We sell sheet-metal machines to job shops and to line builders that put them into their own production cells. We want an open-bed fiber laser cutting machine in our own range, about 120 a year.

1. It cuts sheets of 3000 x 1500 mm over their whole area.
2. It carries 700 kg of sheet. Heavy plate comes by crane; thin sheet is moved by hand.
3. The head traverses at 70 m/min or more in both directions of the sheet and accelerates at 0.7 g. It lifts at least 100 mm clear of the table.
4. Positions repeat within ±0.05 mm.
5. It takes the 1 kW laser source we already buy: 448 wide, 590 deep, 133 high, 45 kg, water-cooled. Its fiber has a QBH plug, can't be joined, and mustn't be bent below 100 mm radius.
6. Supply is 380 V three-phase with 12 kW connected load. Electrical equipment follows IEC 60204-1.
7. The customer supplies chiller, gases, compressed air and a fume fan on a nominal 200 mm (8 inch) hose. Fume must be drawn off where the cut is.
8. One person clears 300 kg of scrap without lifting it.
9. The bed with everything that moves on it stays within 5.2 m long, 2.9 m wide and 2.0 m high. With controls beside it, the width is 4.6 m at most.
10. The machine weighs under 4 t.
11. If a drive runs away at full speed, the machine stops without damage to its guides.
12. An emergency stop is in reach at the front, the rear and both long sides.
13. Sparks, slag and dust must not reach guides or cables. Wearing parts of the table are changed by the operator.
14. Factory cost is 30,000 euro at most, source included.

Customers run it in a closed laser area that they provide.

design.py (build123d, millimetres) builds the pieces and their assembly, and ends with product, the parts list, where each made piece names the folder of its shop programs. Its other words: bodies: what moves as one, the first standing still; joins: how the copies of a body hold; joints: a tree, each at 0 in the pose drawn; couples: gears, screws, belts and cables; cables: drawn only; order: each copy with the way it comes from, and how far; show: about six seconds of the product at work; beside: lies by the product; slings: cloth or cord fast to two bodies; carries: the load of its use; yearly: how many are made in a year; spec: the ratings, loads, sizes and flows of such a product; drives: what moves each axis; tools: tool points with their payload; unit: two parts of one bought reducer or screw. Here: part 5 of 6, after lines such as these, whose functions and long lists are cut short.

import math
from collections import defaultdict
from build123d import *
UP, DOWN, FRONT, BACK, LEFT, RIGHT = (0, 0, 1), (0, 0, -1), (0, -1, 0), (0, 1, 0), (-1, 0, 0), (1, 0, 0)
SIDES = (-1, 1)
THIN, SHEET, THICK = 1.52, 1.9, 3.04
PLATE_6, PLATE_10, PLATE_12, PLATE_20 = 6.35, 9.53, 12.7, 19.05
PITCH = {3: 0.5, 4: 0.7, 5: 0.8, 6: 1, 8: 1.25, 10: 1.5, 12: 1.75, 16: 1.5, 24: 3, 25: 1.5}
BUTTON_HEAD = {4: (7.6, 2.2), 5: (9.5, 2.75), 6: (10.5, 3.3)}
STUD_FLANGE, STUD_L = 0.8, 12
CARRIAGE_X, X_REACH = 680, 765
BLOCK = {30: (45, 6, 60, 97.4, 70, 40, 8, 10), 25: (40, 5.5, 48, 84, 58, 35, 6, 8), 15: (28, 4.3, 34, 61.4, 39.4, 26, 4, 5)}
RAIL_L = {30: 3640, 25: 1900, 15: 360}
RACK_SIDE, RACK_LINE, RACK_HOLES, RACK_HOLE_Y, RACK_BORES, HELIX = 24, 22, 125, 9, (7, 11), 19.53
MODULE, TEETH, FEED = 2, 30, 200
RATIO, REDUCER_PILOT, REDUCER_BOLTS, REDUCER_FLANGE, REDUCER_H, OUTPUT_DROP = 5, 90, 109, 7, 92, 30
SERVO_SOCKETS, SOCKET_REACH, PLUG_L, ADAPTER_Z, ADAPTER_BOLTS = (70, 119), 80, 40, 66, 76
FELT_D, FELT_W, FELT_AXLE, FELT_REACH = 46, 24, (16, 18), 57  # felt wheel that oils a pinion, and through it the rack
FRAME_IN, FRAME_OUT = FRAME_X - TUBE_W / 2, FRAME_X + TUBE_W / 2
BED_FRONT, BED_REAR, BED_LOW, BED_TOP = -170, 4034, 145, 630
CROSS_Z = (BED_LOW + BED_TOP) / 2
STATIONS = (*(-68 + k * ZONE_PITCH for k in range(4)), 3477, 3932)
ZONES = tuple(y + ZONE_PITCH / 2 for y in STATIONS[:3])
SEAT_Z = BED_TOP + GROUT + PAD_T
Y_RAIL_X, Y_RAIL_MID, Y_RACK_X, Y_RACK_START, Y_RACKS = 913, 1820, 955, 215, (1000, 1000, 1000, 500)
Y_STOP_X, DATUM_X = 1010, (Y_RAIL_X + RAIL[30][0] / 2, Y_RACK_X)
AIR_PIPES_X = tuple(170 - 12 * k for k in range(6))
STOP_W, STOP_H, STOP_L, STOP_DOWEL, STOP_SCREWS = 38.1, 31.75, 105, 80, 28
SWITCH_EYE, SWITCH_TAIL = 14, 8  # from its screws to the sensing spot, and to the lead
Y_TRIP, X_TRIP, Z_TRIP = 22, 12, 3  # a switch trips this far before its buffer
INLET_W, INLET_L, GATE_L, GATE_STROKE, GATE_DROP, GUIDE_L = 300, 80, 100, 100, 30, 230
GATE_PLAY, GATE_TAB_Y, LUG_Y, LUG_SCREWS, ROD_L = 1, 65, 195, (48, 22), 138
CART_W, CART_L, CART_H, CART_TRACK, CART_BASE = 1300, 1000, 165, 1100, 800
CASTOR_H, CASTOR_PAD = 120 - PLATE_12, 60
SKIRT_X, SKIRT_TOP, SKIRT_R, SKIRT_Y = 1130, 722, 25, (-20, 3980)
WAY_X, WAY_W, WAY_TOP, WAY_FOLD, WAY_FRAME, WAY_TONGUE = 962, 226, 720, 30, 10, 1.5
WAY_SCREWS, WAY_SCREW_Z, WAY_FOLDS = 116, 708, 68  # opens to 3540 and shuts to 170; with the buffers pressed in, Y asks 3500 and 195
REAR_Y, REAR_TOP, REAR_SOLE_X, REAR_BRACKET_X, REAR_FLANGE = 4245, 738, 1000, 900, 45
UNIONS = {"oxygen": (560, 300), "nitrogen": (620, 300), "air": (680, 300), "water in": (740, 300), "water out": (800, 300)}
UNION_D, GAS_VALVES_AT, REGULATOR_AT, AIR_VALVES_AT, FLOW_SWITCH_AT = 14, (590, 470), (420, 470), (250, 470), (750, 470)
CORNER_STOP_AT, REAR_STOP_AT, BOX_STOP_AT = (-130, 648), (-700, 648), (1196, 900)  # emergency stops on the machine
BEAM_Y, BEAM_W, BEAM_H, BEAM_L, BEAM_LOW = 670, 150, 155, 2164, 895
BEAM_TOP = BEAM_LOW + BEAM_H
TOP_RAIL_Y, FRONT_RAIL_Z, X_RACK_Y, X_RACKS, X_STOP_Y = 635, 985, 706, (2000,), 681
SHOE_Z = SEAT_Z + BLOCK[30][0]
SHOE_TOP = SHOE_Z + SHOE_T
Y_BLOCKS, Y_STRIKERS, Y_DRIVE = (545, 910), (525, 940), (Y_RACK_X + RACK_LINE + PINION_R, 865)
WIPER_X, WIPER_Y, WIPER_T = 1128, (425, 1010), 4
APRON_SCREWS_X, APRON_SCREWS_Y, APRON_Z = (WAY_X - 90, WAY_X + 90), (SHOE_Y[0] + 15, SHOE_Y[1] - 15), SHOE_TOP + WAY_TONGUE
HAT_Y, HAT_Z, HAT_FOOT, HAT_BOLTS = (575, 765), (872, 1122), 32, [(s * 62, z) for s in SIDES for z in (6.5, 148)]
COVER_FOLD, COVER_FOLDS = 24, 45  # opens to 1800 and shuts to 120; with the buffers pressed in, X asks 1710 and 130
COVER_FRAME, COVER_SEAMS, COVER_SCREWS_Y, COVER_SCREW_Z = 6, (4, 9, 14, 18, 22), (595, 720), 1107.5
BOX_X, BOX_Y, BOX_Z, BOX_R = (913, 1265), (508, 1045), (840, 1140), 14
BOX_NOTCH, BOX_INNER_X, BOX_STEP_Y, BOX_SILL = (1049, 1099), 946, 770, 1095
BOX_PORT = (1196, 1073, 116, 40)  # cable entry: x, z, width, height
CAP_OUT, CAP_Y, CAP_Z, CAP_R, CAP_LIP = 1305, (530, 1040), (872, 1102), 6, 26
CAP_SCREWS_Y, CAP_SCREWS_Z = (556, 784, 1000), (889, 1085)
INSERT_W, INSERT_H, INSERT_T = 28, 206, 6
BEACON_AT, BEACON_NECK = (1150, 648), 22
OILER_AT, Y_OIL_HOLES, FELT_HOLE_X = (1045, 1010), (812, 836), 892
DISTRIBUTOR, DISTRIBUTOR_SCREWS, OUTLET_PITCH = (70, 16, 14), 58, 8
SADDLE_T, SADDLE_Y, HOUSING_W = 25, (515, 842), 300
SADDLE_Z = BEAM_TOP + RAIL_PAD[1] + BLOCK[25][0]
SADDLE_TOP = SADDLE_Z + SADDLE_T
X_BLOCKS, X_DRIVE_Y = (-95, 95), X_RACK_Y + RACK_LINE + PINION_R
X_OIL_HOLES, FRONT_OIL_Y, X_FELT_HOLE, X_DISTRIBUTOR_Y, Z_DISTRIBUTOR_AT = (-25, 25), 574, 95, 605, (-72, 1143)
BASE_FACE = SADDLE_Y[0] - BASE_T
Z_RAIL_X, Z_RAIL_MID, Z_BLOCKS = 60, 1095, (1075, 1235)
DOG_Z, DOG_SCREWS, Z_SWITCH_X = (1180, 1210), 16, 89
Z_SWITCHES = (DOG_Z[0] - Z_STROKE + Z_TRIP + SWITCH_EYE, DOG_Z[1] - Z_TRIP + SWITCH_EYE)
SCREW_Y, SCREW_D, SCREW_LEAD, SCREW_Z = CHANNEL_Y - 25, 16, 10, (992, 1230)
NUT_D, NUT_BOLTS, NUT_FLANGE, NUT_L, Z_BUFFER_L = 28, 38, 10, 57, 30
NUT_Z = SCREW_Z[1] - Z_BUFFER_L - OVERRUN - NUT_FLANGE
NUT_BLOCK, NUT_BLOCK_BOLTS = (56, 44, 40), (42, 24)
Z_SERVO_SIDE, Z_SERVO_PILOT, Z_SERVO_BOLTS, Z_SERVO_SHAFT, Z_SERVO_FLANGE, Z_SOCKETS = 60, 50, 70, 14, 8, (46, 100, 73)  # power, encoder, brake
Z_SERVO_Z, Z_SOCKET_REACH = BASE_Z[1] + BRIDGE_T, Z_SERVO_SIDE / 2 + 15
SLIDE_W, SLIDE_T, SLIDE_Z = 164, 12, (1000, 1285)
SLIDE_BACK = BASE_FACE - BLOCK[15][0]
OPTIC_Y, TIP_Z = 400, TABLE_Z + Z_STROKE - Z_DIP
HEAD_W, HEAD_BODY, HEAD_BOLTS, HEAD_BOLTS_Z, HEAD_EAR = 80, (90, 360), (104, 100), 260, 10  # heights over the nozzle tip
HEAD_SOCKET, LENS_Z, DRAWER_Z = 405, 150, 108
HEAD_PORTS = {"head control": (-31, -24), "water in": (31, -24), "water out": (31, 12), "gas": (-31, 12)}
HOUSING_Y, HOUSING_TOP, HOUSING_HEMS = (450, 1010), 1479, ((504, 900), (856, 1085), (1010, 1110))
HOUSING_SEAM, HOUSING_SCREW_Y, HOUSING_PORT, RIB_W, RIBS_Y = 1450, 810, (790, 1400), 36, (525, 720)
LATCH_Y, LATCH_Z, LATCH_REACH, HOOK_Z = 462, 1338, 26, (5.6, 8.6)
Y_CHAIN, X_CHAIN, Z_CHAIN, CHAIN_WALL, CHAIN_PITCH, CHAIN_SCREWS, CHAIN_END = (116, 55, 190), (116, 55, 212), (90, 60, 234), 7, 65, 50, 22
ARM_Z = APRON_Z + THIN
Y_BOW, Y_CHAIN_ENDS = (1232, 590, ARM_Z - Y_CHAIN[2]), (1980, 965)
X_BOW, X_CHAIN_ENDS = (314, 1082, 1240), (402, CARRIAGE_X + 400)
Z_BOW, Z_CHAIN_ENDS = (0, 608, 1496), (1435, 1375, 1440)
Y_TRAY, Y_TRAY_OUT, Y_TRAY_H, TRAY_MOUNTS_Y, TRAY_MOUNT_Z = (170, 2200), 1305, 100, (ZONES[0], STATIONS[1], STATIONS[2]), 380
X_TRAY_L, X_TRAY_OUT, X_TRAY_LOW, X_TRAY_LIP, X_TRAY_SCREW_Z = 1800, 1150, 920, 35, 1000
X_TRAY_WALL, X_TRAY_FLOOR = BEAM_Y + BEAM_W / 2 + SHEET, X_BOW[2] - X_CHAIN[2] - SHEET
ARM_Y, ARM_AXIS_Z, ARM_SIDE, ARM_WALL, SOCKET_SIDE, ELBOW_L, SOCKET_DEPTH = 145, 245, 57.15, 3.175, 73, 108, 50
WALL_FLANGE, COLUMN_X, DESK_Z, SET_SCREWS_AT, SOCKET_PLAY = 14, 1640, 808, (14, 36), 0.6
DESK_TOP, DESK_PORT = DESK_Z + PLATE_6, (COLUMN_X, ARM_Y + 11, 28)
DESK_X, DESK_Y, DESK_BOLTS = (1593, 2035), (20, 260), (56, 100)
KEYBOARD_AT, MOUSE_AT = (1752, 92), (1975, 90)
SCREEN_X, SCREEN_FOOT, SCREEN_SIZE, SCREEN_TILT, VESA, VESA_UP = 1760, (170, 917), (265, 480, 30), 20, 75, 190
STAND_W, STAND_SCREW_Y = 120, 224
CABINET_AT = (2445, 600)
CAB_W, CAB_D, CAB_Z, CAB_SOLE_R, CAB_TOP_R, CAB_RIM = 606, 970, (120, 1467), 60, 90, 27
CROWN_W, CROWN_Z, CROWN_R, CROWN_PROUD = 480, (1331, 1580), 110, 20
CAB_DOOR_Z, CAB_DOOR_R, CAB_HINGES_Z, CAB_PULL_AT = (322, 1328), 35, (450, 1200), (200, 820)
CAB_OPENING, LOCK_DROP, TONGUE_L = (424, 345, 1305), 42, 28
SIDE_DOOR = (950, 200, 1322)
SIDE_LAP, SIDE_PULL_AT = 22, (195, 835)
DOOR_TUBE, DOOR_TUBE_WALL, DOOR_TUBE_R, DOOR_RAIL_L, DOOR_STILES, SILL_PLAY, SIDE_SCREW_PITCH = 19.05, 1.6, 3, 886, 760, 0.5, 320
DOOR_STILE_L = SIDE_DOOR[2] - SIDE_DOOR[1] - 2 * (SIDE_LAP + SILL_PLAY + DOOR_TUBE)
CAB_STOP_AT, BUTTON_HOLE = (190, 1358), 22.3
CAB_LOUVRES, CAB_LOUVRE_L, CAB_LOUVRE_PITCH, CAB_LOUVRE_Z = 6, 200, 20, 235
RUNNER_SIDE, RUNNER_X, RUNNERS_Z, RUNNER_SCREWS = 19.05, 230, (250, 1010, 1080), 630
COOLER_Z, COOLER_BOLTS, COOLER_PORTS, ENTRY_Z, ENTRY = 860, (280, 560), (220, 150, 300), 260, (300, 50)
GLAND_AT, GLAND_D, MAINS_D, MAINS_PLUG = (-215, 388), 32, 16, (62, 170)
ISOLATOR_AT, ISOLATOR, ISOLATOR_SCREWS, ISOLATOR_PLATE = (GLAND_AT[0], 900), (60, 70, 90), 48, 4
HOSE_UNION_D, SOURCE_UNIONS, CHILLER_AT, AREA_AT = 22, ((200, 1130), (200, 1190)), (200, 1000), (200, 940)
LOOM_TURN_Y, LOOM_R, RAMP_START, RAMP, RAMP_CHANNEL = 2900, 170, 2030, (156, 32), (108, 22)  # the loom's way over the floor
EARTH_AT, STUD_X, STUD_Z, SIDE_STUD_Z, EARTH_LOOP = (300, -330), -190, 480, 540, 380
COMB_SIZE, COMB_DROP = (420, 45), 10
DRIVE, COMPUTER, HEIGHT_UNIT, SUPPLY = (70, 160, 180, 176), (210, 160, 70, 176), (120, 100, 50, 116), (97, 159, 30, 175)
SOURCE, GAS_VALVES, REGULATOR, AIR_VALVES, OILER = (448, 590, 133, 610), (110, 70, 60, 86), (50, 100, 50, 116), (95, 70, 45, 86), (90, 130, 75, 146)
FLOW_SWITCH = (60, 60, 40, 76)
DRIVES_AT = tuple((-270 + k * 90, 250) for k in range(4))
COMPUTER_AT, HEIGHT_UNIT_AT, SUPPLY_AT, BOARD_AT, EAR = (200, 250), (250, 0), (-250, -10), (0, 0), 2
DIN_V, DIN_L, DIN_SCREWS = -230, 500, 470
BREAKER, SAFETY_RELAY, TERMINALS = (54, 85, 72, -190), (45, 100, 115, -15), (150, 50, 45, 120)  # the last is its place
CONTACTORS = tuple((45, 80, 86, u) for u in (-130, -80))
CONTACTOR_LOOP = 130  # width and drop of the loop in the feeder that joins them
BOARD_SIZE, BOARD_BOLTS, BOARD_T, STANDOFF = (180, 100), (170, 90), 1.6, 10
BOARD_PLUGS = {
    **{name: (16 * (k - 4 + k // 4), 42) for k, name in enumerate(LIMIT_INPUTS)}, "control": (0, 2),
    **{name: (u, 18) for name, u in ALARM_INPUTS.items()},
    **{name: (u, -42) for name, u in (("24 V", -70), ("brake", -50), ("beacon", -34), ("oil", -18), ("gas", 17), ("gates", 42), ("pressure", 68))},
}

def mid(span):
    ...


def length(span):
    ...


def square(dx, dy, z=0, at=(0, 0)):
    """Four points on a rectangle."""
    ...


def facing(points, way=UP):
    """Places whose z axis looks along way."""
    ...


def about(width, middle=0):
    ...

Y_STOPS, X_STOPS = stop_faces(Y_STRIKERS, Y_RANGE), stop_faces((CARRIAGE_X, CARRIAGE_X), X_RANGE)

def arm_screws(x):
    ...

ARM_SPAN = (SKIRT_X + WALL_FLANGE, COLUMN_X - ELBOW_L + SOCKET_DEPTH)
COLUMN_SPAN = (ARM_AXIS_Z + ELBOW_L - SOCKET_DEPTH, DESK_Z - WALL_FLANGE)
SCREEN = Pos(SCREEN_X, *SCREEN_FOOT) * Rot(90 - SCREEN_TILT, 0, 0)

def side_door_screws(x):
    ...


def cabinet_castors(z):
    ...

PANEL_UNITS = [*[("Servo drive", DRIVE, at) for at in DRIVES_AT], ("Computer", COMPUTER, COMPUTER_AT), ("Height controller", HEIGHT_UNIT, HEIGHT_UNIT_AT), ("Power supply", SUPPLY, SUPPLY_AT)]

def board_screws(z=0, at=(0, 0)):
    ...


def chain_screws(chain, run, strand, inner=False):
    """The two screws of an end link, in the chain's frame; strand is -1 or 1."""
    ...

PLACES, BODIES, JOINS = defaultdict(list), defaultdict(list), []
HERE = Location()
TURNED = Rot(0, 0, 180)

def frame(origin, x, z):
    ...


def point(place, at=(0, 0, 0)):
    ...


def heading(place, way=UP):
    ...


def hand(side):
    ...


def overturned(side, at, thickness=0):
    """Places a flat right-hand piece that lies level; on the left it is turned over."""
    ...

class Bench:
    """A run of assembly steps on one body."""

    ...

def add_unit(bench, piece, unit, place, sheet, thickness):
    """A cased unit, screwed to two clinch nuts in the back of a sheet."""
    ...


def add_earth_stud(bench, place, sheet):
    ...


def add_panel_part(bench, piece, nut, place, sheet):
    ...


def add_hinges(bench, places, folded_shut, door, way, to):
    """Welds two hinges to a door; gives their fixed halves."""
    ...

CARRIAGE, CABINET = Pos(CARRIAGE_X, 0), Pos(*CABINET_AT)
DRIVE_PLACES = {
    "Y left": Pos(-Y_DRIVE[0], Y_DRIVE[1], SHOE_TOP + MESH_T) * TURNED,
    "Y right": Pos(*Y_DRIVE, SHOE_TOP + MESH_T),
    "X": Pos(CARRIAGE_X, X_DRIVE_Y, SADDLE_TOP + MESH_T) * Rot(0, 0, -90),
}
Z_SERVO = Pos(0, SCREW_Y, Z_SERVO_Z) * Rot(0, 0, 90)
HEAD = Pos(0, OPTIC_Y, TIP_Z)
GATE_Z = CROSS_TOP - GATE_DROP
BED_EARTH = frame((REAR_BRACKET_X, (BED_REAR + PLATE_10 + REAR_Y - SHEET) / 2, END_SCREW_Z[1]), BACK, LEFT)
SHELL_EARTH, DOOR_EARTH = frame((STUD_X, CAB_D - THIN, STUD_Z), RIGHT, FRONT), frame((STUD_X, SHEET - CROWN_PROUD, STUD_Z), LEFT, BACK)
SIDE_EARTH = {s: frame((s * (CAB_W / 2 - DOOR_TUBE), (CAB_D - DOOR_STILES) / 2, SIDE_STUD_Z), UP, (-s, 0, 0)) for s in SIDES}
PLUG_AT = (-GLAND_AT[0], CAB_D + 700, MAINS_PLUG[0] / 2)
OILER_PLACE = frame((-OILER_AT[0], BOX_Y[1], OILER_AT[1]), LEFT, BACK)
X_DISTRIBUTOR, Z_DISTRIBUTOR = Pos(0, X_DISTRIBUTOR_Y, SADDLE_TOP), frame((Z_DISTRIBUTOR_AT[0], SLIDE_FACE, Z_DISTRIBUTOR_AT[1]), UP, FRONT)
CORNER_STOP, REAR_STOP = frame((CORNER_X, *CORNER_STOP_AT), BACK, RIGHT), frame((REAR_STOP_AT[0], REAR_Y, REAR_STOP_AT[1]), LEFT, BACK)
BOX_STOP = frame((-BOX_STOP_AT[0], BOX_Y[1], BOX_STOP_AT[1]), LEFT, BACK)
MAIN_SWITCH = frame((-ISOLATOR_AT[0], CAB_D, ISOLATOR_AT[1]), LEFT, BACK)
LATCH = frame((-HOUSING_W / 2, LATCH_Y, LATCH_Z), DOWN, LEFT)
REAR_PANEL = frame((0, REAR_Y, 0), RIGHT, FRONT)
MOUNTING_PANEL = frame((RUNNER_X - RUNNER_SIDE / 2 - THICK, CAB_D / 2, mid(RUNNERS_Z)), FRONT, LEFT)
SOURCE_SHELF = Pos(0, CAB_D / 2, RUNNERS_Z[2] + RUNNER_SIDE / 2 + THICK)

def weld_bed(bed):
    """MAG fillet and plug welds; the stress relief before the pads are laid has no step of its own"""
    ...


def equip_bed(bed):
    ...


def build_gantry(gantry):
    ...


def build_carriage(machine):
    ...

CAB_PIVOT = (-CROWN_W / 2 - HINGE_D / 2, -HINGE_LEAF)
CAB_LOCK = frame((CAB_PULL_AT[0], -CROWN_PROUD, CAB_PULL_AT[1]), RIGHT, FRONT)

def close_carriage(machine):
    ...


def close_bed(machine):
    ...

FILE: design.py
def close_gantry(machine):
    machine.datum = HERE
    for s in SIDES:
        out, inward = (s, 0, 0), (-s, 0, 0)
        machine.body = "gantry"
        apron = Bench("gantry")
        shield = apron.put("Apron", overturned(s, (0, 0, APRON_Z), THIN))
        apron.put("Apron wiper", overturned(s, (0, 0, APRON_Z - WIPER_T), WIPER_T), DOWN, 20, shield, "glue")
        machine.fit(f"{hand(s)} apron", apron)
        machine.by_path((0, 0, 4), (s * 300, 0, 0))
        machine.screws("Button", 6, 12, [(s * x, y, ARM_Z) for x in APRON_SCREWS_X for y in APRON_SCREWS_Y[:1 + (s < 0)]])
        if s > 0:
            machine.put("Chain arm", Pos(0, 0, ARM_Z))
            machine.by_path((0, 0, 20), (450, 0, 0))
            machine.screws("Cap", 6, 25, [(x, APRON_SCREWS_Y[1], ARM_Z + PLATE_12) for x in APRON_SCREWS_X])
            machine.screws("Cap", 5, 20, [(x, Y_CHAIN_ENDS[1] - CHAIN_END, ARM_Z + PLATE_12) for x in about(CHAIN_SCREWS, Y_BOW[0])])
        machine.body = "carriage"
        bellows = machine.unit([("Beam bellows frame", Pos(s * (BEAM_L - COVER_FRAME) / 2, 0), "gantry"), (f"Beam bellows {hand(s)}", Pos(CARRIAGE_X + s * HOUSING_W / 2, 0))], travel=100)
        JOINS.append([*bellows, "glue"])
        machine.screws("Button", 5, 16, [(CARRIAGE_X + s * (HOUSING_W / 2 + COVER_FRAME), y, COVER_SCREW_Z) for y in COVER_SCREWS_Y], out)
        machine.body = "gantry"
        for side in SIDES:
            machine.put(f"Box bracket {hand(side)}", Pos(s * BEAM_L / 2, BEAM_Y) * (HERE if side == s else TURNED), out)
        machine.screws("Cap", 5, 12, [(s * (BEAM_L / 2 + THICK), BEAM_Y + y, BEAM_LOW + z) for y, z in HAT_BOLTS], out)
        machine.screws("Button", 5, 10, [(s * (BEAM_L / 2 + THICK), y, COVER_SCREW_Z) for y in COVER_SCREWS_Y], out)
        cap = Bench("gantry")
        channel = cap.put(f"Box cap {hand(s)}", HERE)
        cap.clinch(4, [(s * (BOX_X[1] + SHEET), y, z) for y in CAP_SCREWS_Y for z in CAP_SCREWS_Z], out, channel)
        ends = cap.put("Cap end", [Pos(s * BOX_X[1], y, mid(CAP_Z)) * (HERE if s > 0 else TURNED) for y in about(length(CAP_Y) - SHEET, mid(CAP_Y))], to=channel)
        cap.put("Cap insert", Pos(s * (BOX_X[1] + 2 + INSERT_W / 2), CAP_Y[0], mid(CAP_Z)), FRONT, 30, ends[:1], "glue")
        box = Bench("gantry")
        shell = box.put(f"Box shell {hand(s)}", HERE)
        if s < 0:
            box.put("Box partition", Pos(0, BOX_STEP_Y - THIN / 2) * TURNED, FRONT, 50, shell)
        box.put(f"Box front {hand(s)}", HERE, FRONT, 50, shell)
        back = box.put(f"Box back {hand(s)}", Pos(0, BOX_Y[1]), BACK, 50, shell)
        if s > 0:
            add_panel_part(box, "Beacon", "Panel nut", Pos(*BEACON_AT, BOX_Z[1]), THIN)
        else:
            add_unit(box, "Oil pump", OILER, OILER_PLACE, back, THIN)
            add_panel_part(box, "Stop button", "Panel nut", BOX_STOP, THIN)
        box.put("Cable grommet", frame((s * BOX_PORT[0], BOX_Y[1], BOX_PORT[1]), LEFT, BACK), BACK, 20)
        box.fit(f"{hand(s)} cap", cap, out, 50)
        box.screws("Button", 4, 6, [(s * (BOX_X[1] - THIN), CAP_SCREWS_Y[2], z) for z in CAP_SCREWS_Z], inward)
        machine.fit(f"{hand(s)} end box", box)
        machine.by_path((0, 0, 100), (s * 450, 0, 0))
        machine.screws("Button", 4, 10, [(s * (BOX_X[1] - THIN - THICK), y, z) for y in CAP_SCREWS_Y[:2] for z in CAP_SCREWS_Z], inward)


def build_console(machine):
    machine.body, machine.datum = "bed", HERE
    side = ARM_Y + ARM_SIDE / 2 + 8
    machine.put("Wall flange", frame((SKIRT_X, ARM_Y, ARM_AXIS_Z), DOWN, RIGHT), RIGHT)
    machine.screws("Cap", 8, 30, arm_screws(SKIRT_X + WALL_FLANGE), RIGHT)
    machine.put("Console arm", frame((ARM_SPAN[0], ARM_Y, ARM_AXIS_Z), BACK, RIGHT), RIGHT, 80)
    machine.put("Arm elbow", Pos(COLUMN_X, ARM_Y, ARM_AXIS_Z), RIGHT, 80)
    machine.put("Console column", Pos(COLUMN_X, ARM_Y, COLUMN_SPAN[0]), travel=80)
    machine.put("Desk flange", Pos(COLUMN_X, ARM_Y, DESK_Z) * Rot(0, 180, 0), travel=80)
    points = [(x - s * u, side, ARM_AXIS_Z) for x, s in zip(ARM_SPAN, SIDES) for u in SET_SCREWS_AT]
    points += [(COLUMN_X, side, z - s * u) for z, s in zip(COLUMN_SPAN, SIDES) for u in SET_SCREWS_AT]
    machine.put("Set screw", facing(points, BACK), BACK, 12)
    desk = machine.put("Desk", Pos(0, 0, DESK_Z))
    machine.put("Desk grommet", Pos(*DESK_PORT[:2], DESK_TOP), travel=20, to=desk, by="press")
    machine.screws("Cap", 5, 20, square(*DESK_BOLTS, DESK_Z - WALL_FLANGE, (COLUMN_X, ARM_Y)), DOWN)
    machine.put("Screen stand", HERE)
    machine.screws("Button", 5, 12, [(x, STAND_SCREW_Y, DESK_TOP + PLATE_6) for x in about(VESA, SCREEN_X)])
    machine.put("Screen", SCREEN, heading(SCREEN), 100)
    machine.screws("Button", 4, 12, square(VESA, VESA, -SCREEN_SIZE[2] - PLATE_6, (0, VESA_UP)), DOWN, SCREEN)
    machine.put("Keyboard", Pos(*KEYBOARD_AT, DESK_TOP), travel=40)
    machine.screws("Button", 4, 12, [(x, KEYBOARD_AT[1], DESK_Z) for x in about(120, KEYBOARD_AT[0])], DOWN)
    machine.put("Mouse", Pos(*MOUSE_AT, DESK_TOP), to=desk, by="rests")


def build_cart(y):
    cart = Bench("carts", Pos(0, y))
    low = CASTOR_H + PLATE_12
    tub = cart.put("Cart tub", Pos(0, 0, low))
    cart.put("Cart end", [Pos(0, v, low) for v in (-CART_L / 2, CART_L / 2 + THICK)], to=tub)
    corners = [Pos(at) for at in square(CART_TRACK, CART_BASE, CASTOR_H)]
    cart.put("Castor pad", corners, DOWN, 30, tub)
    cart.put("Castor", corners, DOWN, 20)
    return cart


def build_cabinet():
    cab = Bench("bed", CABINET)
    about_face = Pos(0, CAB_D) * TURNED
    front = cab.put("Cabinet front", HERE)
    runners = [Pos(RUNNER_X, CAB_D / 2, z) * Rot(0, -90, 0) for z in RUNNERS_Z[:2]] + [Pos(s * RUNNER_X, CAB_D / 2, RUNNERS_Z[2]) for s in SIDES]
    runners = cab.put("Runner", runners, BACK, 100, front)
    rear = Bench("bed", CABINET)
    back = rear.put("Cabinet back", about_face, to=front + runners)
    rear.put("Cable comb", Pos(0, CAB_D - THIN, ENTRY_Z - COMB_DROP), FRONT, 600, back)
    add_earth_stud(rear, SHELL_EARTH, back)
    cab.fit("cabinet back", rear, BACK, 600)
    sides = [cab.put("Cabinet side", place, way, 350, front + back)[0] for place, way in ((about_face, LEFT), (HERE, RIGHT))]
    cab.put("Cabinet rim", HERE, FRONT, 600, sides)
    cab.put("Cabinet rim", about_face, BACK, 600, sides)
    cab.put("Plinth", Pos(0, 0, CASTOR_H), DOWN, 30, sides)
    top = Bench("bed", CABINET)
    crown = top.put("Crown", HERE)
    cheeks = top.put("Crown cheek", [Pos(s * (CROWN_W - THIN) / 2, 0) for s in SIDES], to=crown)
    cab.fit("crown", top)
    JOINS.extend([cheek, wall, "weld"] for cheek in cheeks for wall in front + back)
    door = Bench("cabinet door", CABINET)
    leaf = door.put("Cabinet door", Pos(0, -CROWN_PROUD))
    rim = door.put("Cabinet door rim", Pos(0, -CROWN_PROUD), BACK, 50, leaf)
    hinges = add_hinges(door, [frame((*CAB_PIVOT, z), BACK, DOWN) for z in CAB_HINGES_Z], True, ("cabinet door", "bed"), LEFT, rim)
    add_earth_stud(door, DOOR_EARTH, leaf)
    cab.put("Filter mat", Pos(0, THIN, CAB_LOUVRE_Z), BACK, 30, front, "glue")
    cab.fit("cabinet door", door, FRONT, 100)
    JOINS.extend([half, front[0], "weld"] for half in hinges)
    foot, bulb = cab.unit([("Profile foot", HERE), ("Door seal", HERE)], FRONT, 30)
    cab.steps[-1]["aside"] = {copy: [-CAB_W, -100, 0] for copy in BODIES["cabinet door"]}  # the door is swung open for it
    JOINS.extend([foot, other, "glue"] for other in (*front, bulb))  # foot and bulb are extruded as one
    cab.body = "cabinet door"
    cab.put("Cabinet lock", CAB_LOCK, FRONT, 30, leaf, "clamp")
    cab.body = "bed"
    cab.unit([("Lock tongue", CAB_LOCK * Pos(0, -LOCK_DROP), "cabinet lock")])
    cab.by_path((0, 300, 0), (300, 0, 0))
    cab.put("Castor", [Pos(at) for at in cabinet_castors(CASTOR_H)], DOWN, 20)
    cab.put("Crown mat", Pos(0, CAB_D / 2, CROWN_Z[1]), to=crown, by="glue")
    add_panel_part(cab, "Stop button", "Panel nut", frame((CAB_STOP_AT[0], -CROWN_PROUD, CAB_STOP_AT[1]), RIGHT, FRONT), THIN)
    cooler = frame((0, CAB_D, COOLER_Z), LEFT, BACK)
    cab.put("Air conditioner", cooler, BACK)
    cab.screws("Cap", 6, 12, square(*COOLER_BOLTS, -THIN), DOWN, cooler, clear=200)
    cab.put("Cabinet grommet", frame((0, CAB_D, ENTRY_Z), LEFT, BACK), BACK, 20)
    for piece, nut, (x, z) in (("Mains gland", "Gland nut", GLAND_AT), ("Chiller socket", "Union nut", CHILLER_AT), ("Area socket", "Union nut", AREA_AT), *[("Hose union", "Hose union nut", at) for at in SOURCE_UNIONS]):
        add_panel_part(cab, piece, nut, frame((-x, CAB_D, z), LEFT, BACK), THIN)
    cab.put("Mains plug", facing([PLUG_AT], BACK))
    cab.put("Main switch", MAIN_SWITCH, FRONT, 100)
    cab.put("Switch plate", MAIN_SWITCH, BACK, 30)
    cab.screws("Button", 4, 12, square(ISOLATOR_SCREWS, ISOLATOR_SCREWS, ISOLATOR_PLATE), on=MAIN_SWITCH)
    cab.unit([("Switch handle", MAIN_SWITCH, "main switch")], BACK, 40)

    panel = Bench("bed", CABINET * MOUNTING_PANEL)
    plate = panel.put("Mounting panel", HERE)
    panel.clinch(4, [(u, DIN_V, -THICK) for u in about(DIN_SCREWS)], DOWN, plate)
    panel.clinch(5, [(*EARTH_AT, -THICK)], DOWN, plate)
    panel.screws("Button", 5, 8, [(*EARTH_AT, 0)])
    for piece, unit, at in PANEL_UNITS:
        add_unit(panel, piece, unit, Pos(*at), plate, THICK)
    rail = panel.put("DIN rail", Pos(0, DIN_V), travel=30)
    panel.screws("Button", 4, 8, [(u, DIN_V, 1) for u in about(DIN_SCREWS)])
    for piece, unit in (("Main breaker", BREAKER), *[("Contactor", unit) for unit in CONTACTORS], ("Safety relay", SAFETY_RELAY), ("Terminal row", TERMINALS)):
        panel.put(piece, Pos(unit[3], DIN_V), RIGHT, 520, rail, "clamp")
    panel.put("Standoff", facing(board_screws(at=BOARD_AT)), travel=10)
    panel.put("Terminal board", Pos(*BOARD_AT, STANDOFF), travel=30)
    panel.screws("Cap", 3, 6, board_screws(STANDOFF + BOARD_T, BOARD_AT))
    cab.fit("mounting panel", panel, LEFT, 600)
    cab.screws("Button", 5, 10, square(RUNNER_SCREWS, length(RUNNERS_Z)), on=MOUNTING_PANEL)
    shelf = Bench("bed", CABINET * SOURCE_SHELF)
    add_unit(shelf, "Laser source", SOURCE, HERE, shelf.put("Source shelf", HERE), THICK)
    cab.fit("laser source", shelf)
    cab.by_path((0, 0, 10), (-600, 0, 0))
    cab.screws("Button", 5, 10, square(2 * RUNNER_X, RUNNER_SCREWS), on=SOURCE_SHELF)
    for s, sheet in zip(SIDES, sides):
        out = (s, 0, 0)
        cab.clinch(5, side_door_screws(s * (CAB_W / 2 - THIN)), (-s, 0, 0), [sheet])
        door = Bench("bed", CABINET)
        leaf = door.put("Side door", Pos(s * (CAB_W + SHEET) / 2, 0))
        x, z = s * (CAB_W - DOOR_TUBE) / 2, mid(SIDE_DOOR[1:])
        rails = door.put("Side door rail", [frame((x, CAB_D / 2, v), RIGHT, BACK) for v in about(DOOR_STILE_L + DOOR_TUBE, z)], (-s, 0, 0), 30, leaf)
        stiles = door.put("Side door stile", [Pos(x, y, z) for y in about(DOOR_STILES, CAB_D / 2)], (-s, 0, 0), 30, leaf + rails)
        add_earth_stud(door, SIDE_EARTH[s], stiles[:1])
        door.put("Door pull", frame((s * (CAB_W / 2 + SHEET), *SIDE_PULL_AT), (0, s, 0), out), out, 30, leaf, "clamp")
        cab.fit(f"{hand(s)} side door", door, out, 50)
        cab.screws("Button", 5, 8, side_door_screws(s * (CAB_W / 2 + SHEET)), out)
    return cab


def assembly_order():
    machine = Bench("bed")
    weld_bed(machine)
    equip_bed(machine)
    machine.body = "carts"
    for k, y in enumerate(ZONES[::-1], 1):
        machine.fit(f"scrap cart {k}", build_cart(y), FRONT, y + CART_L)
    for k, y in enumerate(STATIONS[2:0:-1]):
        machine.put("Cart link", Pos(0, y, CASTOR_H + PLATE_12 + CART_H), RIGHT, 300, [f"Cart end-{2 * k + 1}", f"Cart end-{2 * k + 4}"], "rests")
    machine.body = "gantry"
    build_gantry(machine)
    build_carriage(machine)
    close_bed(machine)
    close_carriage(machine)
    close_gantry(machine)
    build_console(machine)
    machine.fit("cabinet", build_cabinet(), RIGHT)
    machine.put("Cable ramp", HERE, travel=50)
    return machine.steps


ORDER = assembly_order()


# ---------------------------------------------------------------- cables and hoses

POWER, ENCODER, CONTROL, SENSOR, EARTH = (9, "#c85a14 plastic"), (7, "#2f7d46 plastic"), (6, "grey plastic"), (4, "black rubber"), (5, "#b4c81e plastic")
FIBER, GAS, AIR, OIL, MAINS = (8, "yellow plastic"), (8, "white plastic"), (6, "stainless steel"), (4, "#e6d9a0 plastic"), (MAINS_D, "black rubber")
HEAD_WATER, SOURCE_WATER = (8, "#2f6fd0 plastic"), (19, "#2f6fd0 plastic")  # 2 l/min in 6 bore, 10 l/min in 13 bore
SWITCH_LEAD, FEEDER, FIBER_BEND = (3, "black rubber"), (12, "black rubber"), 100
LANE_PITCH, LAYER, LOOM_Z, RISER_Y, SERVICE_Y, WIRING_PLANE, SOURCE_DROP_Y = 10, 5, 10, 1240, 4100, 240, CAB_D - 85
LOOM_Y, LOOM_JOG, TRAY_LEAD_Z = 935, (800, 540), X_TRAY_FLOOR + SHEET + 6  # on the X tray the loom swings back from the end box to the chain
CABLES = []


def via(body, *points, on=HERE, radius=0):
    """Corners of a cable's way."""
    return [(body, Vector(point(on, p)), radius) for p in points]


def lay(kind, corners):
    """Lays a cable along its corners and rounds each to its radius, four diameters at least and more for the fiber."""
    d, finish = kind
    ways = [(b[1] - a[1]).normalized() for a, b in zip(corners, corners[1:])]
    through = [(*corners[0][:2], ways[0])]
    for (last, *_), (body, at, radius), before, after in zip(corners, corners[1:], ways, ways[1:]):
        reach = max(radius, FIBER_BEND if kind == FIBER else 4 * d) * math.tan(math.radians(before.get_angle(after)) / 2)
        through += [(last, at - before * reach, before), (body, at + after * reach, after)]
    through.append((*corners[-1][:2], ways[-1]))
    through = through[:1] + [b for a, b in zip(through, through[1:]) if (b[1] - a[1]).length > 0.5]
    CABLES.append({"d": d, "finish": finish, "through": [[body, [round(v, 2) for v in at], [round(v, 4) for v in way]] for body, at, way in through]})


def terminal(unit, at, shift=0, on=CABINET * MOUNTING_PANEL, out=WIRING_PLANE):
    """From the terminal strip of a cased unit straight out."""
    u, v = at[0] + shift, at[1] + 16 - unit[1] / 2
    return via("bed", (u, v, unit[2] - 6), (u, v, out), on=on)


def clamp(unit, shift=0, upper=False):
    """From a screw clamp of a unit on the top-hat rail straight out."""
    u, v = unit[3] + shift, DIN_V + (12 if upper else -12)
    return via("bed", (u, v, unit[2]), (u, v, WIRING_PLANE), on=CABINET * MOUNTING_PANEL)


def board_terminal(name):
    u, v = (a + b for a, b in zip(BOARD_AT, BOARD_PLUGS[name]))
    return via("bed", (u, v, STANDOFF + BOARD_T), (u, v, WIRING_PLANE), on=CABINET * MOUNTING_PANEL)


def source_port(x, *onward):
    """From the back of the laser source."""
    z = RUNNERS_Z[2] + 70
    return via("bed", (x, (CAB_D + SOURCE[1]) / 2, z), (x, SOURCE_DROP_Y, z), *onward, on=CABINET)


def valve_port(unit, at, shift=0):
    return terminal(unit, at, shift, REAR_PANEL * Pos(0, 0, SHEET), REAR_Y - SHEET - SERVICE_Y)


def union_port(name):
    x, z = UNIONS[name]
    return via("bed", (x, REAR_Y - 20, z), (x, SERVICE_Y, z))


def earth_lug(stud, out=50, body="bed"):
    """Straight onto the tip of an earth stud; to a door that swings, this length hangs free."""
    return via("bed", (0, 0, out), on=stud) + via(body, (0, 0, STUD_L), on=stud)


def button_back(body, place):
    """Straight onto the terminals of an emergency stop."""
    return via(body, (0, 0, -66), (0, 0, -47), on=place)


def pump_port(number):
    """From the oil pump through the grommet beside it into the left end box."""
    x, z = -BOX_PORT[0] + 5 * (number - 3), BOX_PORT[1]
    face, ahead = (at for _, at, _ in terminal(OILER, (0, 0), 5 * (3 - number), OILER_PLACE, OILER[2] + 60 - 5 * number))
    return via("gantry", face, ahead, (x, ahead.Y, z), (x, 830 - 5 * number, z))


def out_of_cabinet(a, b=0):
    """Through the rear grommet and down to the floor."""
    return via("bed", (a, CAB_D - 100, ENTRY_Z + b), on=CABINET) + via("bed", (a, CAB_D + 130, ENTRY_Z + b), (a, CAB_D + 380, LOOM_Z + b), on=CABINET, radius=150)


def motor_plug(body, place, reach, z, *corners):
    """Into the plug of a servo; corners are given from the point in front of it."""
    ahead = Vector(point(place, (reach + PLUG_L + 42, 0, z)))
    return via(body, *[ahead + Vector(c) for c in corners], ahead) + via(body, (reach + PLUG_L, 0, z), on=place)


class Lane:
    """One of twenty lanes, in two layers, of the loom that runs through the chains; a thin lead may lie aside, between two of them."""

    def __init__(self, number, aside=0):
        a, b = (number // 2 - 4.5) * LANE_PITCH + aside, SIDES[number % 2] * LAYER
        (x, y, z), bow = Y_BOW, Y_CHAIN[2] - Y_CHAIN[1] / 2 - b
        self.x, self.y, self.z = BOX_PORT[0] - a, X_BOW[1] + a - 20, BOX_PORT[1] + b
        self.from_cabinet = out_of_cabinet(a, b) + via("bed", (CABINET_AT[0] + a, LOOM_TURN_Y + a, LOOM_Z + b), (x - a, LOOM_TURN_Y + a, LOOM_Z + b), radius=LOOM_R + a)
        self.from_rear = via("bed", (850, SERVICE_Y - a, LOOM_Z + b), (x - a, SERVICE_Y - a, LOOM_Z + b))
        self.to_box = (via("bed", (x - a, Y_TRAY[1] + 400, LOOM_Z + b), (x - a, Y_TRAY[1] + 80, z - bow), radius=150)
                       + via("gantry", (x - a, y - bow, z - bow), (x - a, y - bow, z + bow), radius=bow)
                       + via("gantry", (x - a, RISER_Y + b, z + bow), (self.x, RISER_Y + b, self.z), radius=180 + b))
        bow, ahead, turn = X_CHAIN[2] - X_CHAIN[1] / 2 - b, LOOM_Y + a - 20, 55 + a
        self.low, high, loop, self.port = X_BOW[2] - bow, X_BOW[2] + bow, X_CHAIN_ENDS[1] - CARRIAGE_X + turn, (HOUSING_PORT[0] + 20 - a, HOUSING_PORT[1] - b)
        self.to_carriage = (self.to_box + via("gantry", (self.x, ahead, self.z), radius=120 - a)
                            + via("gantry", (LOOM_JOG[0], ahead, self.low), (LOOM_JOG[1], self.y, self.low), radius=200)
                            + via("carriage", (X_BOW[0] - bow, self.y, self.low), (X_BOW[0] - bow, self.y, high), radius=bow)
                            + via("carriage", (loop, self.y, high), on=CARRIAGE, radius=turn)
                            + via("carriage", (loop, *self.port), on=CARRIAGE, radius=185 + a))

    def into_housing(self, x):
        return self.to_carriage + via("carriage", (x, *self.port), on=CARRIAGE)

    def to_left_box(self, y, x):
        """Along the floor of the chain tray, in front of the chain."""
        return self.to_box + via("gantry", (self.x, y, self.z), (X_TRAY_L / 2, y, TRAY_LEAD_Z), (x, y, TRAY_LEAD_Z))


def over_z_chain(x, behind, start):
    """Up the Z chain from a height and over its arch, to come down that far behind the head's axis."""
    bow = Z_BOW[1] - OPTIC_Y - behind
    return (via("carriage", (x, Z_BOW[1] + bow, start), on=CARRIAGE)
            + via("carriage", (x, Z_BOW[1] + bow, Z_BOW[2] + bow), (x, Z_BOW[1] - bow, Z_BOW[2] + bow), on=CARRIAGE, radius=bow))

def wire_gantry():
    lanes = (Lane(number) for number in range(20))
    for axis, at in zip(("Y right", "Y left"), DRIVES_AT):
        for kind, z, shift in zip((POWER, ENCODER), SERVO_SOCKETS, (-15, 0)):
            lane, plug = next(lanes), motor_plug("gantry", DRIVE_PLACES[axis] * Pos(0, 0, REDUCER_H), SOCKET_REACH, z)
            way = lane.to_box + via("gantry", (lane.x, Y_DRIVE[1], lane.z)) if axis == "Y right" else lane.to_left_box(Y_DRIVE[1] + shift, plug[0][1].X + shift)
            lay(kind, terminal(DRIVE, at, shift) + lane.from_cabinet + way + plug)
    for name, (x, s) in zip(("X-", "X+"), X_STOPS):
        lane, z, turn = next(lanes), BEAM_TOP + 3, s * (BEAM_L / 2 - 40)
        way = lane.to_box + via("gantry", (lane.x, 835, lane.z), (turn, 835, z)) if s > 0 else lane.to_left_box(835, turn)
        tail, y = x + s * (SWITCH_EYE + SWITCH_TAIL - X_TRIP), X_STOP_Y - STOP_W / 2 - 3
        switch = via("gantry", (turn, BEAM_Y + BEAM_W / 2, z + 5), (turn, y, z + 5), (tail + s * 26, y, z), (tail + s * 8, X_STOP_Y, z), (tail, X_STOP_Y, z))
        lay(SWITCH_LEAD, board_terminal(name) + lane.from_cabinet + way + switch)
    lane, (x, y), top = next(lanes), BEACON_AT, BOX_Z[1]
    lay(SENSOR, board_terminal("beacon") + lane.from_cabinet + lane.to_box + via("gantry", (lane.x, 900, lane.z), (x, 820, top - 10), (x, y + 60, top - 10), (x, y + 60, top - 45), (x, y, top - 45), (x, y, top - 14)))
    lane = next(lanes)
    lay(SENSOR, board_terminal("oil") + lane.from_cabinet + lane.to_left_box(830, -X_TRAY_L / 2) + pump_port(0)[::-1])
    lane, x = Lane(4, LANE_PITCH / 2), -BOX_STOP_AT[0] - 40
    lay(SENSOR, clamp(SAFETY_RELAY, 12) + lane.from_cabinet + lane.to_left_box(840, x) + via("gantry", (x, 960, BEAM_TOP)) + button_back("gantry", BOX_STOP))

    lane, z_motor = Lane(12, LANE_PITCH / 2), (CARRIAGE * Z_SERVO, Z_SOCKET_REACH)
    lay(SENSOR, board_terminal("brake") + lane.from_cabinet + lane.into_housing(70) + motor_plug("carriage", *z_motor, Z_SOCKETS[2], (70, 0, 0)))
    for place, reach, sockets, at in ((DRIVE_PLACES["X"] * Pos(0, 0, REDUCER_H), SOCKET_REACH, SERVO_SOCKETS, DRIVES_AT[2]), (*z_motor, Z_SOCKETS, DRIVES_AT[3])):
        for kind, z, shift in zip((POWER, ENCODER), sockets, (-15, 0)):
            lane = next(lanes)
            lay(kind, terminal(DRIVE, at, shift) + lane.from_cabinet + lane.into_housing(100 + shift) + motor_plug("carriage", place, reach, z, (100 + shift, 0, 0)))
    for name, z, s in zip(("Z-", "Z+"), Z_SWITCHES, (1, -1)):
        lane, x, y = next(lanes), 104 + 2 * s, BASE_FACE - 5
        switch = via("carriage", (x, y, lane.port[1]), (x, y, z + 70), (Z_SWITCH_X, y, z + 35), (Z_SWITCH_X, y, z + SWITCH_TAIL), on=CARRIAGE)
        lay(SWITCH_LEAD, board_terminal(name) + lane.from_cabinet + lane.into_housing(x) + switch)
    lane = next(lanes)
    catch = via("carriage", (80, 660, HOUSING_TOP - 50), (-100, 660, HOUSING_TOP - 50), (-100, LATCH_Y, LATCH_Z), point(LATCH, (0, 0, -THIN - 10)), on=CARRIAGE)
    lay(SENSOR, clamp(SAFETY_RELAY, 7) + lane.from_cabinet + lane.into_housing(92) + catch)

    for name, kind in (("head control", ENCODER), ("gas", GAS), ("water in", HEAD_WATER), ("water out", HEAD_WATER), ("fiber", FIBER)):
        lane, (x, y) = next(lanes), HEAD_PORTS.get(name, (0, 0))
        start = {"head control": terminal(HEIGHT_UNIT, HEIGHT_UNIT_AT) + lane.from_cabinet, "fiber": source_port(150) + lane.from_cabinet,
                 "gas": valve_port(GAS_VALVES, GAS_VALVES_AT, -30) + lane.from_rear, "water in": union_port("water in") + lane.from_rear,
                 "water out": valve_port(FLOW_SWITCH, FLOW_SWITCH_AT, -14) + lane.from_rear}[name]
        arch = over_z_chain(x, y / 2, lane.port[1])
        drop = [(x, y / 2, HEAD_SOCKET + 110), (x, y, HEAD_SOCKET + 40), (x, y, HEAD_BODY[1] + 20)] if name in HEAD_PORTS else [(0, 0, HEAD_SOCKET + 110)]
        lay(kind, start + lane.into_housing(130) + arch + via("slide", *drop, on=CARRIAGE * HEAD))


def lay_oil_lines():
    """To all twelve guide blocks, the three felt wheels and the ball nut."""
    numbers = iter(range(1, 8))

    def from_pump(x):
        way = pump_port(next(numbers))
        y = way[-1][1].Y
        return way + via("gantry", (-BEAM_L / 2, y, TRAY_LEAD_Z), (x, y, TRAY_LEAD_Z))

    def outlet(body, place, k, out=26):
        return via(body, *[((k - 2.5) * OUTLET_PITCH, 0, DISTRIBUTOR[2] + 6 + h) for h in (0, out)], on=CARRIAGE * place)

    for s in SIDES:
        for hole, y in zip(Y_OIL_HOLES, Y_BLOCKS):
            x, z, nipple = s * Y_RAIL_X, SHOE_Z - 9, y + math.copysign(BLOCK[30][3] / 2, hole - y)
            lay(OIL, from_pump(x) + via("gantry", (x, hole, SHOE_TOP + 40), (x, hole, z), (x, nipple, z)))
        x, y, z = s * FELT_HOLE_X, Y_DRIVE[1] - FELT_REACH, SHOE_Z - 14
        lay(OIL, from_pump(s * (X_TRAY_L / 2 + 22)) + via("gantry", (x, y, SHOE_TOP + 40), (x, y, z), (s * (Y_DRIVE[0] - FELT_AXLE[0] / 2), y, z)))

    lane, turn, top = Lane(6), X_CHAIN_ENDS[0] + 60, SADDLE_TOP + 46
    chain = via("gantry", (turn, lane.y, lane.low)) + [corner for corner in lane.into_housing(105) if corner[0] == "carriage"]
    inlet = [(DISTRIBUTOR[0] / 2 + out, 0, DISTRIBUTOR[2] / 2) for out in (30, 0)]
    lay(OIL, from_pump(turn) + chain + via("carriage", (100, X_STOP_Y, top), on=CARRIAGE) + via("carriage", *inlet, on=CARRIAGE * X_DISTRIBUTOR))
    for (y, z), ports in (((TOP_RAIL_Y, SADDLE_Z - 9), (1, 3)), ((FRONT_OIL_Y, FRONT_RAIL_Z), (0, 4))):
        for k, hole, x in zip(ports, X_OIL_HOLES, X_BLOCKS):
            nipple = x + math.copysign(BLOCK[25][3] / 2, hole - x)
            lay(OIL, outlet("carriage", X_DISTRIBUTOR, k) + via("carriage", (hole, y, top), (hole, y, z), (nipple, y, z), on=CARRIAGE))
    x, y, z = X_FELT_HOLE, X_DRIVE_Y, SADDLE_Z - 14
    lay(OIL, outlet("carriage", X_DISTRIBUTOR, 5) + via("carriage", (x, X_STOP_Y, top - 10), (x, y, top), (x, y, z), (FELT_REACH + FELT_AXLE[0] / 2, y, z), on=CARRIAGE))

    x, behind, z = -16, 16, Z_CHAIN_ENDS[0] - 25
    feed = outlet("carriage", X_DISTRIBUTOR, 2, z - SADDLE_TOP - 20) + over_z_chain(x, behind, z)
    lay(OIL, feed + via("slide", (x, OPTIC_Y + behind, Z_CHAIN_ENDS[1] - 20), on=CARRIAGE) + via("slide", *inlet, on=CARRIAGE * Z_DISTRIBUTOR))
    low, high, edge = Z_BLOCKS[0] + BLOCK[15][3] / 2, Z_BLOCKS[1] - BLOCK[15][3] / 2, -SLIDE_W / 2 - 24
    for k, (x, end) in enumerate(((Z_RAIL_X, low), (Z_RAIL_X, high), (-Z_RAIL_X, low), (-Z_RAIL_X, high), (-NUT_BLOCK[0] / 2 - 12, NUT_Z + NUT_FLANGE / 2))):
        start, y = outlet("slide", Z_DISTRIBUTOR, k, 18), SLIDE_BACK + (7.5 if x == -Z_RAIL_X else 2.5)
        _, front, z = start[1][1]
        flange = [(-NUT_BOLTS / 2 - 4, SCREW_Y - 7, end)] if k == 4 else []
        lay(OIL, start + via("slide", (edge, front, z), (edge, y, z), (x, y, z), (x, y, end), *flange, on=CARRIAGE))


def wire_bed():
    numbers, z = iter(range(14)), SEAT_Z + 3

    def to_rear():
        a, upper = divmod(next(numbers), 2)
        a, b = RAMP[0] / 2 + 6 + 8 * a, SIDES[upper] * LAYER
        return out_of_cabinet(a, b) + via("bed", (CABINET_AT[0] + a, SERVICE_Y + a - 72, LOOM_Z + b), (850, SERVICE_Y + a - 72, LOOM_Z + b), radius=60)

    def up_the_rear():
        way = to_rear()
        return way + via("bed", (850, way[-1][1].Y, z + 40))

    def behind_skirt(s, gap, y):
        """Forward between the frame and a skirt."""
        x = s * (FRAME_OUT + gap)
        return (to_rear() if s > 0 else up_the_rear()) + via("bed", (s * 850, BED_REAR + 40, z + 40), (x, BED_REAR + 40, z + 40), (x, BED_REAR, z - 10), (x, y, z - 10))

    for s in SIDES:
        for y, way in Y_STOPS:
            gap, tail = 25 - 4 * way, y + way * (SWITCH_EYE + SWITCH_TAIL - Y_TRIP)
            turn = tail + way * 14
            switch = via("bed", (s * (FRAME_OUT + gap), turn, z), (s * Y_STOP_X, turn, z), (s * Y_STOP_X, tail, z))
            lay(SWITCH_LEAD, board_terminal(f"Y {hand(s)}{'-+'[way > 0]}") + behind_skirt(s, gap, turn + 60) + switch)
    lay(SENSOR, clamp(SAFETY_RELAY, 17) + behind_skirt(1, 36, 0) + via("bed", (0, 0, -66), on=CORNER_STOP * Pos(60, 0)) + button_back("bed", CORNER_STOP))
    lay(SENSOR, clamp(SAFETY_RELAY, -12) + up_the_rear() + button_back("bed", REAR_STOP))
    for name, kind, unit, at, shift in (("gas", CONTROL, GAS_VALVES, GAS_VALVES_AT, 33), ("oxygen", SENSOR, GAS_VALVES, GAS_VALVES_AT, 0), ("nitrogen", SENSOR, GAS_VALVES, GAS_VALVES_AT, 21),
                                        ("pressure", CONTROL, REGULATOR, REGULATOR_AT, 0), ("gates", CONTROL, AIR_VALVES, AIR_VALVES_AT, 29), ("flow", SENSOR, FLOW_SWITCH, FLOW_SWITCH_AT, 0)):
        lay(kind, board_terminal(name) + to_rear() + valve_port(unit, at, shift)[::-1])
    lay(EARTH, clamp(TERMINALS, 68) + to_rear() + earth_lug(BED_EARTH))
    lay(GAS, union_port("oxygen") + valve_port(REGULATOR, REGULATOR_AT, -12)[::-1])
    lay(GAS, valve_port(REGULATOR, REGULATOR_AT, 12) + valve_port(GAS_VALVES, GAS_VALVES_AT, -10)[::-1])
    lay(GAS, union_port("nitrogen") + valve_port(GAS_VALVES, GAS_VALVES_AT, 10)[::-1])
    lay(GAS, union_port("air") + valve_port(AIR_VALVES, AIR_VALVES_AT, 18)[::-1])
    lay(HEAD_WATER, union_port("water out") + valve_port(FLOW_SWITCH, FLOW_SWITCH_AT, 14)[::-1])
    # steel pipes under the duct, since sparks fall here
    for number, (x, y) in enumerate(zip(AIR_PIPES_X, (y + LUG_Y + port for y in ZONES for port in (10, GATE_STROKE + 45)))):
        start = terminal(AIR_VALVES, AIR_VALVES_AT, 7 - 7 * number, REAR_PANEL * Pos(0, 0, SHEET), 130 - 8 * number)
        lay(AIR, start + via("bed", (x, start[1][1].Y, CROSS_Z), (x, y, CROSS_Z), (50, y, GATE_Z), (11, y, GATE_Z)))


def wire_console():
    edge = point(SCREEN, (COLUMN_X - SCREEN_X, 0, -SCREEN_SIZE[2] / 2)), point(SCREEN, (COLUMN_X - SCREEN_X, -30, -SCREEN_SIZE[2] / 2))
    back, z = KEYBOARD_AT[1] + 62.5, DESK_TOP + 7
    for kind, s, ends in ((CONTROL, -1, edge[::-1]), (SENSOR, 1, [(COLUMN_X + 55, back + 30, z + 40), (COLUMN_X + 55, back + 30, z), (COLUMN_X + 55, back, z)])):
        a, x, y = 4 * s - RAMP[0] / 2 - 12, COLUMN_X + 4 * s, ARM_Y + 16
        floor = via("bed", (CABINET_AT[0] + a, 2150 - 4 * s, LOOM_Z), (x, 2150 - 4 * s, LOOM_Z), (x, y + 350, LOOM_Z), (x, y + 120, ARM_AXIS_Z + 4), radius=80)
        lay(kind, terminal(COMPUTER, COMPUTER_AT, 60 + 5 * s) + out_of_cabinet(a) + floor + via("bed", (x, y, ARM_AXIS_Z + 4), (x, y, z + 30 + 10 * s), *ends))


def wire_cabinet():
    def link(kind, start, end):
        lay(kind, start + end[::-1])

    x, y, z = PLUG_AT
    (w, h, _), bend = ISOLATOR, 4 * MAINS_D + 13
    lay(MAINS, via("bed", PLUG_AT, (x, y - 200, z), (x, CAB_D + 150, GLAND_AT[1]), (x, CAB_D - bend, GLAND_AT[1]), point(MAIN_SWITCH, (0, -h / 2, -bend)), on=CABINET))
    link(FEEDER, via("bed", (w / 2, 0, -45), (WIRING_PLANE, 0, -45), on=CABINET * MAIN_SWITCH), clamp(TERMINALS))
    link(FEEDER, clamp(TERMINALS, -30), clamp(BREAKER))
    link(FEEDER, clamp(BREAKER, -20, True), clamp(CONTACTORS[0], 16, True))
    loop = [(u, DIN_V - CONTACTOR_LOOP, WIRING_PLANE) for u in about(CONTACTOR_LOOP, mid([contactor[3] for contactor in CONTACTORS]))]
    link(FEEDER, clamp(CONTACTORS[0], -12) + via("bed", *loop, on=CABINET * MOUNTING_PANEL), clamp(CONTACTORS[1], 12, True))
    link(POWER, clamp(BREAKER, 15, True), clamp(TERMINALS, -68, True))
    link(FEEDER, clamp(CONTACTORS[1], 12), clamp(TERMINALS, -60))
    lay(EARTH, clamp(TERMINALS, 40, True) + earth_lug(CABINET * SHELL_EARTH))
    lay(EARTH, clamp(TERMINALS, 48, True) + earth_lug(CABINET * DOOR_EARTH, EARTH_LOOP, "cabinet door"))
    for s in SIDES:
        lay(EARTH, clamp(TERMINALS, 60 + 4 * s, True) + earth_lug(CABINET * SIDE_EARTH[s], CAB_W / 2 + s * 40))
    link(EARTH, clamp(TERMINALS, 56), via("bed", (*EARTH_AT, BUTTON_HEAD[5][1]), (*EARTH_AT, WIRING_PLANE), on=CABINET * MOUNTING_PANEL))
    for k, at in enumerate(DRIVES_AT):
        link(POWER, clamp(TERMINALS, 12 * k - 50, True), terminal(DRIVE, at, 10))
        link(CONTROL, terminal(COMPUTER, COMPUTER_AT, -38 - 10 * k), terminal(DRIVE, at, 20))
        link(SENSOR, clamp(SAFETY_RELAY, 4.5 * k - 20, True), terminal(DRIVE, at, -22))
    link(POWER, clamp(TERMINALS, 0, True), source_port(-150, (-150, SOURCE_DROP_Y, RUNNERS_Z[1])))
    link(CONTROL, terminal(COMPUTER, COMPUTER_AT, -20), source_port(-120, (-120, SOURCE_DROP_Y, RUNNERS_Z[1])))
    link(SENSOR, clamp(SAFETY_RELAY, 18, True), source_port(-95, (-95, SOURCE_DROP_Y, RUNNERS_Z[1])))
    link(SENSOR, board_terminal("chiller"), via("bed", *[(-CHILLER_AT[0], CAB_D - depth, CHILLER_AT[1]) for depth in (12, 170)], on=CABINET))
    link(CONTROL, clamp(TERMINALS, 12, True), via("bed", (-80, CAB_D, COOLER_Z - 150), (-80, CAB_D - 60, COOLER_Z - 150), on=CABINET))
    link(CONTROL, clamp(TERMINALS, 24, True), terminal(SUPPLY, SUPPLY_AT, -28))
    for k, end in enumerate((terminal(COMPUTER, COMPUTER_AT), terminal(HEIGHT_UNIT, HEIGHT_UNIT_AT, -30), clamp(SAFETY_RELAY, 0, True))):
        link(SENSOR, terminal(SUPPLY, SUPPLY_AT, 8 * k), end)
    link(CONTROL, terminal(COMPUTER, COMPUTER_AT, 20), board_terminal("control"))
    link(CONTROL, terminal(COMPUTER, COMPUTER_AT, 40), terminal(HEIGHT_UNIT, HEIGHT_UNIT_AT, 30))
    link(SENSOR, clamp(SAFETY_RELAY), board_terminal("24 V"))
    for contactor, shift in zip(CONTACTORS, (-6, -18)):
        link(SENSOR, clamp(SAFETY_RELAY, shift), clamp(contactor))
    x, z = CAB_STOP_AT
    link(SENSOR, via("bed", (x, 47 - CROWN_PROUD, z), (x, 70, z), (x - 200, 70, RUNNERS_Z[1]), on=CABINET), clamp(SAFETY_RELAY, 12, True))
    link(CONTROL, clamp(SAFETY_RELAY, 6, True), via("bed", *[(-AREA_AT[0], CAB_D - depth, AREA_AT[1]) for depth in (12, 170)], on=CABINET))
    for x, z in SOURCE_UNIONS:
        lay(SOURCE_WATER, via("bed", (-x, (CAB_D + SOURCE[1]) / 2, z), (-x, CAB_D - 42, z), on=CABINET))


wire_gantry()
lay_oil_lines()
wire_bed()
wire_console()
wire_cabinet()


# ---------------------------------------------------------------- product

STEEL, SHEET_STEEL, STAINLESS, ALLOY, SHEET_ALLOY = "mild steel S235", "steel DC01", "stainless steel 304", "aluminium 6061-T6", "aluminium 5052-H32"
WHITE, SILVER, GREY, DARK_GREY, FRAME_GREY, BLACK, ORANGE = (f"{colour} paint" for colour in ("#f0f0f0", "#a9a9a9", "#858585", "#555555", "#262626", "#1b1b1b", "#d9541e"))
ZINC, ANODISED, GREY_PLASTIC, ORANGE_PLASTIC = "zinc steel", "anodised aluminium", "#8e8e8e plastic", "#de5f26 plastic"


def made(name, material, finish):
    return {name: {"folder": name.lower().replace(" ", "_"), "material": material, "finish": finish}}


def bought(what, material, finish, grams, *threads):
    return {"bought": what, "material": material, "finish": finish, "grams": grams, **({"threads": sum(threads, [])} if threads else {})}


def thread(points, d, depth, way=UP, male=False, pitch=None):
    """Threads that begin at points on a face that looks along way."""
    return [{"male": male, "d": d, "pitch": pitch or PITCH[d], "from": list(p), "to": list(Vector(p) - Vector(way) * depth)} for p in points]


def stud(start, end, d, pitch=None):
    return thread([(0, 0, start)], d, start - end, male=True, pitch=pitch)


def guide(axis, size, rail_grams, block_grams):
    height, *_, pattern, d, depth = BLOCK[size]
    what = f"profile rail and carriage {size}, {RAIL_L[size]} long, two preloaded blocks with wipers"
    return {f"{axis} rail": bought(what, "bearing steel", "ground steel", rail_grams), f"{axis} block": bought(what, "bearing steel", "ground steel", block_grams, thread(square(pattern, pattern, height), d, depth))}


def cable_chain(names, chain, runs, inner, grams):
    what = f"closed cable chain {chain[0]} x {chain[1]}, bend radius {chain[2] - chain[1] / 2:.0f}, with opening lids and steel end brackets"
    return {names[0]: bought(what, "PA6-GF30", "#222222 plastic", grams[0], thread(chain_screws(chain, runs[0], -1), 5, CHAIN_WALL, FRONT)),
            names[1]: bought(what, "PA6-GF30", "#222222 plastic", grams[1], thread(chain_screws(chain, runs[1], 1, inner), 5, CHAIN_WALL, FRONT if inner else BACK))}


def socket_threads(start, way):
    return thread([tuple(Vector(start) + Vector(way) * u + Vector(BACK) * (SOCKET_SIDE / 2)) for u in SET_SCREWS_AT], 8, 7.3, BACK)


TOOTHING = f"module {MODULE}, helix {HELIX} degrees, grade 6, hardened and ground"
WAY_COVER = f"flat pleated way cover {WAY_W} wide, {WAY_FOLDS} folds of {WAY_FOLD}, 170 to 3540 long, fire-resistant fabric with steel end frames"
BEAM_COVER = f"U-shaped pleated bellows 218 x 67, {COVER_FOLDS} folds of {COVER_FOLD}, 120 to 1800 long, fire-resistant fabric with steel end frames"
REDUCER = "planetary reducer size 90, flange output, 5:1, 3 arcmin, with clamp hub"
SERVO = "AC servo motor 400 V 850 W, 5.4 N m, 14 peak, 130 frame, 23-bit encoder"
Z_MOTOR = "AC servo motor 400 V 400 W, 1.27 N m, 3.8 peak, 60 frame, 23-bit encoder, 24 V spring brake"
BALL_SCREW = "ball screw and nut 16 x 10, thread 238 long, 10.8 kN"
FIXED_END, FREE_END = "BK12 support unit with angular-contact bearing pair", "BF12 support unit with 6000 ball bearing"
CUTTING_HEAD = "autofocus fiber laser cutting head 1.5 kW, QBH, 100/150 lenses, 24 V focus servo, capacitive sensor"
CYLINDER = "air cylinder ISO 6432, 16 x 100, 6 bar"
DOOR_PROFILE = "self-adhesive door profile 12 wide, PVC foot with hollow EPDM bulb"
LOCK = "clip-in flush pull 28 x 125 with keyed quarter-turn cam lock"
HINGE = "weld-on butt hinge 10 x 50"
HOOK_LATCH = "swing hook latch on a 56 x 16 plate"
DISCONNECTOR = "main switch-disconnector 400 V 32 A, three poles with neutral and earth terminals, padlockable handle"
ARM_FITTING = "support arm system, die-cast"

PIECES = {
    **made("Top tube", STEEL, FRAME_GREY),
    **made("Bottom tube left", STEEL, FRAME_GREY),
    **made("Bottom tube right", STEEL, FRAME_GREY),
    **made("Post", STEEL, FRAME_GREY),
    **made("Cross tube", STEEL, FRAME_GREY),
    **made("Rail pad left", STEEL, "ground steel"),
    **made("Rail pad right", STEEL, "ground steel"),
    **made("Datum bar", STEEL, "ground steel"),
    **made("Tube stiffener", STEEL, "grey steel"),
    **made("End plate", STEEL, FRAME_GREY),
    **made("Sole plate", STEEL, FRAME_GREY),
    **made("Skirt tab", STEEL, FRAME_GREY),
    **made("Mounting block", STEEL, FRAME_GREY),
    **made("Ledge", STEEL, FRAME_GREY),
    **made("Rear bracket", STEEL, FRAME_GREY),
    **made("Hopper slope", STEEL, FRAME_GREY),
    **made("Hopper ridge", STEEL, FRAME_GREY),
    **made("Duct floor", STEEL, FRAME_GREY),
    **made("Duct roof", STEEL, FRAME_GREY),
    **made("Duct cap", STEEL, FRAME_GREY),
    **made("Outlet neck", STEEL, FRAME_GREY),
    **made("Outlet pipe", STEEL, FRAME_GREY),
    **made("Gate guide", STEEL, FRAME_GREY),
    **made("Cart tub", STEEL, FRAME_GREY),
    **made("Cart end", STEEL, FRAME_GREY),
    **made("Castor pad", STEEL, FRAME_GREY),
    **made("Cart guide", STEEL, FRAME_GREY),
    **made("Cart stop", STEEL, FRAME_GREY),
    **made("Cart link", STEEL, ZINC),
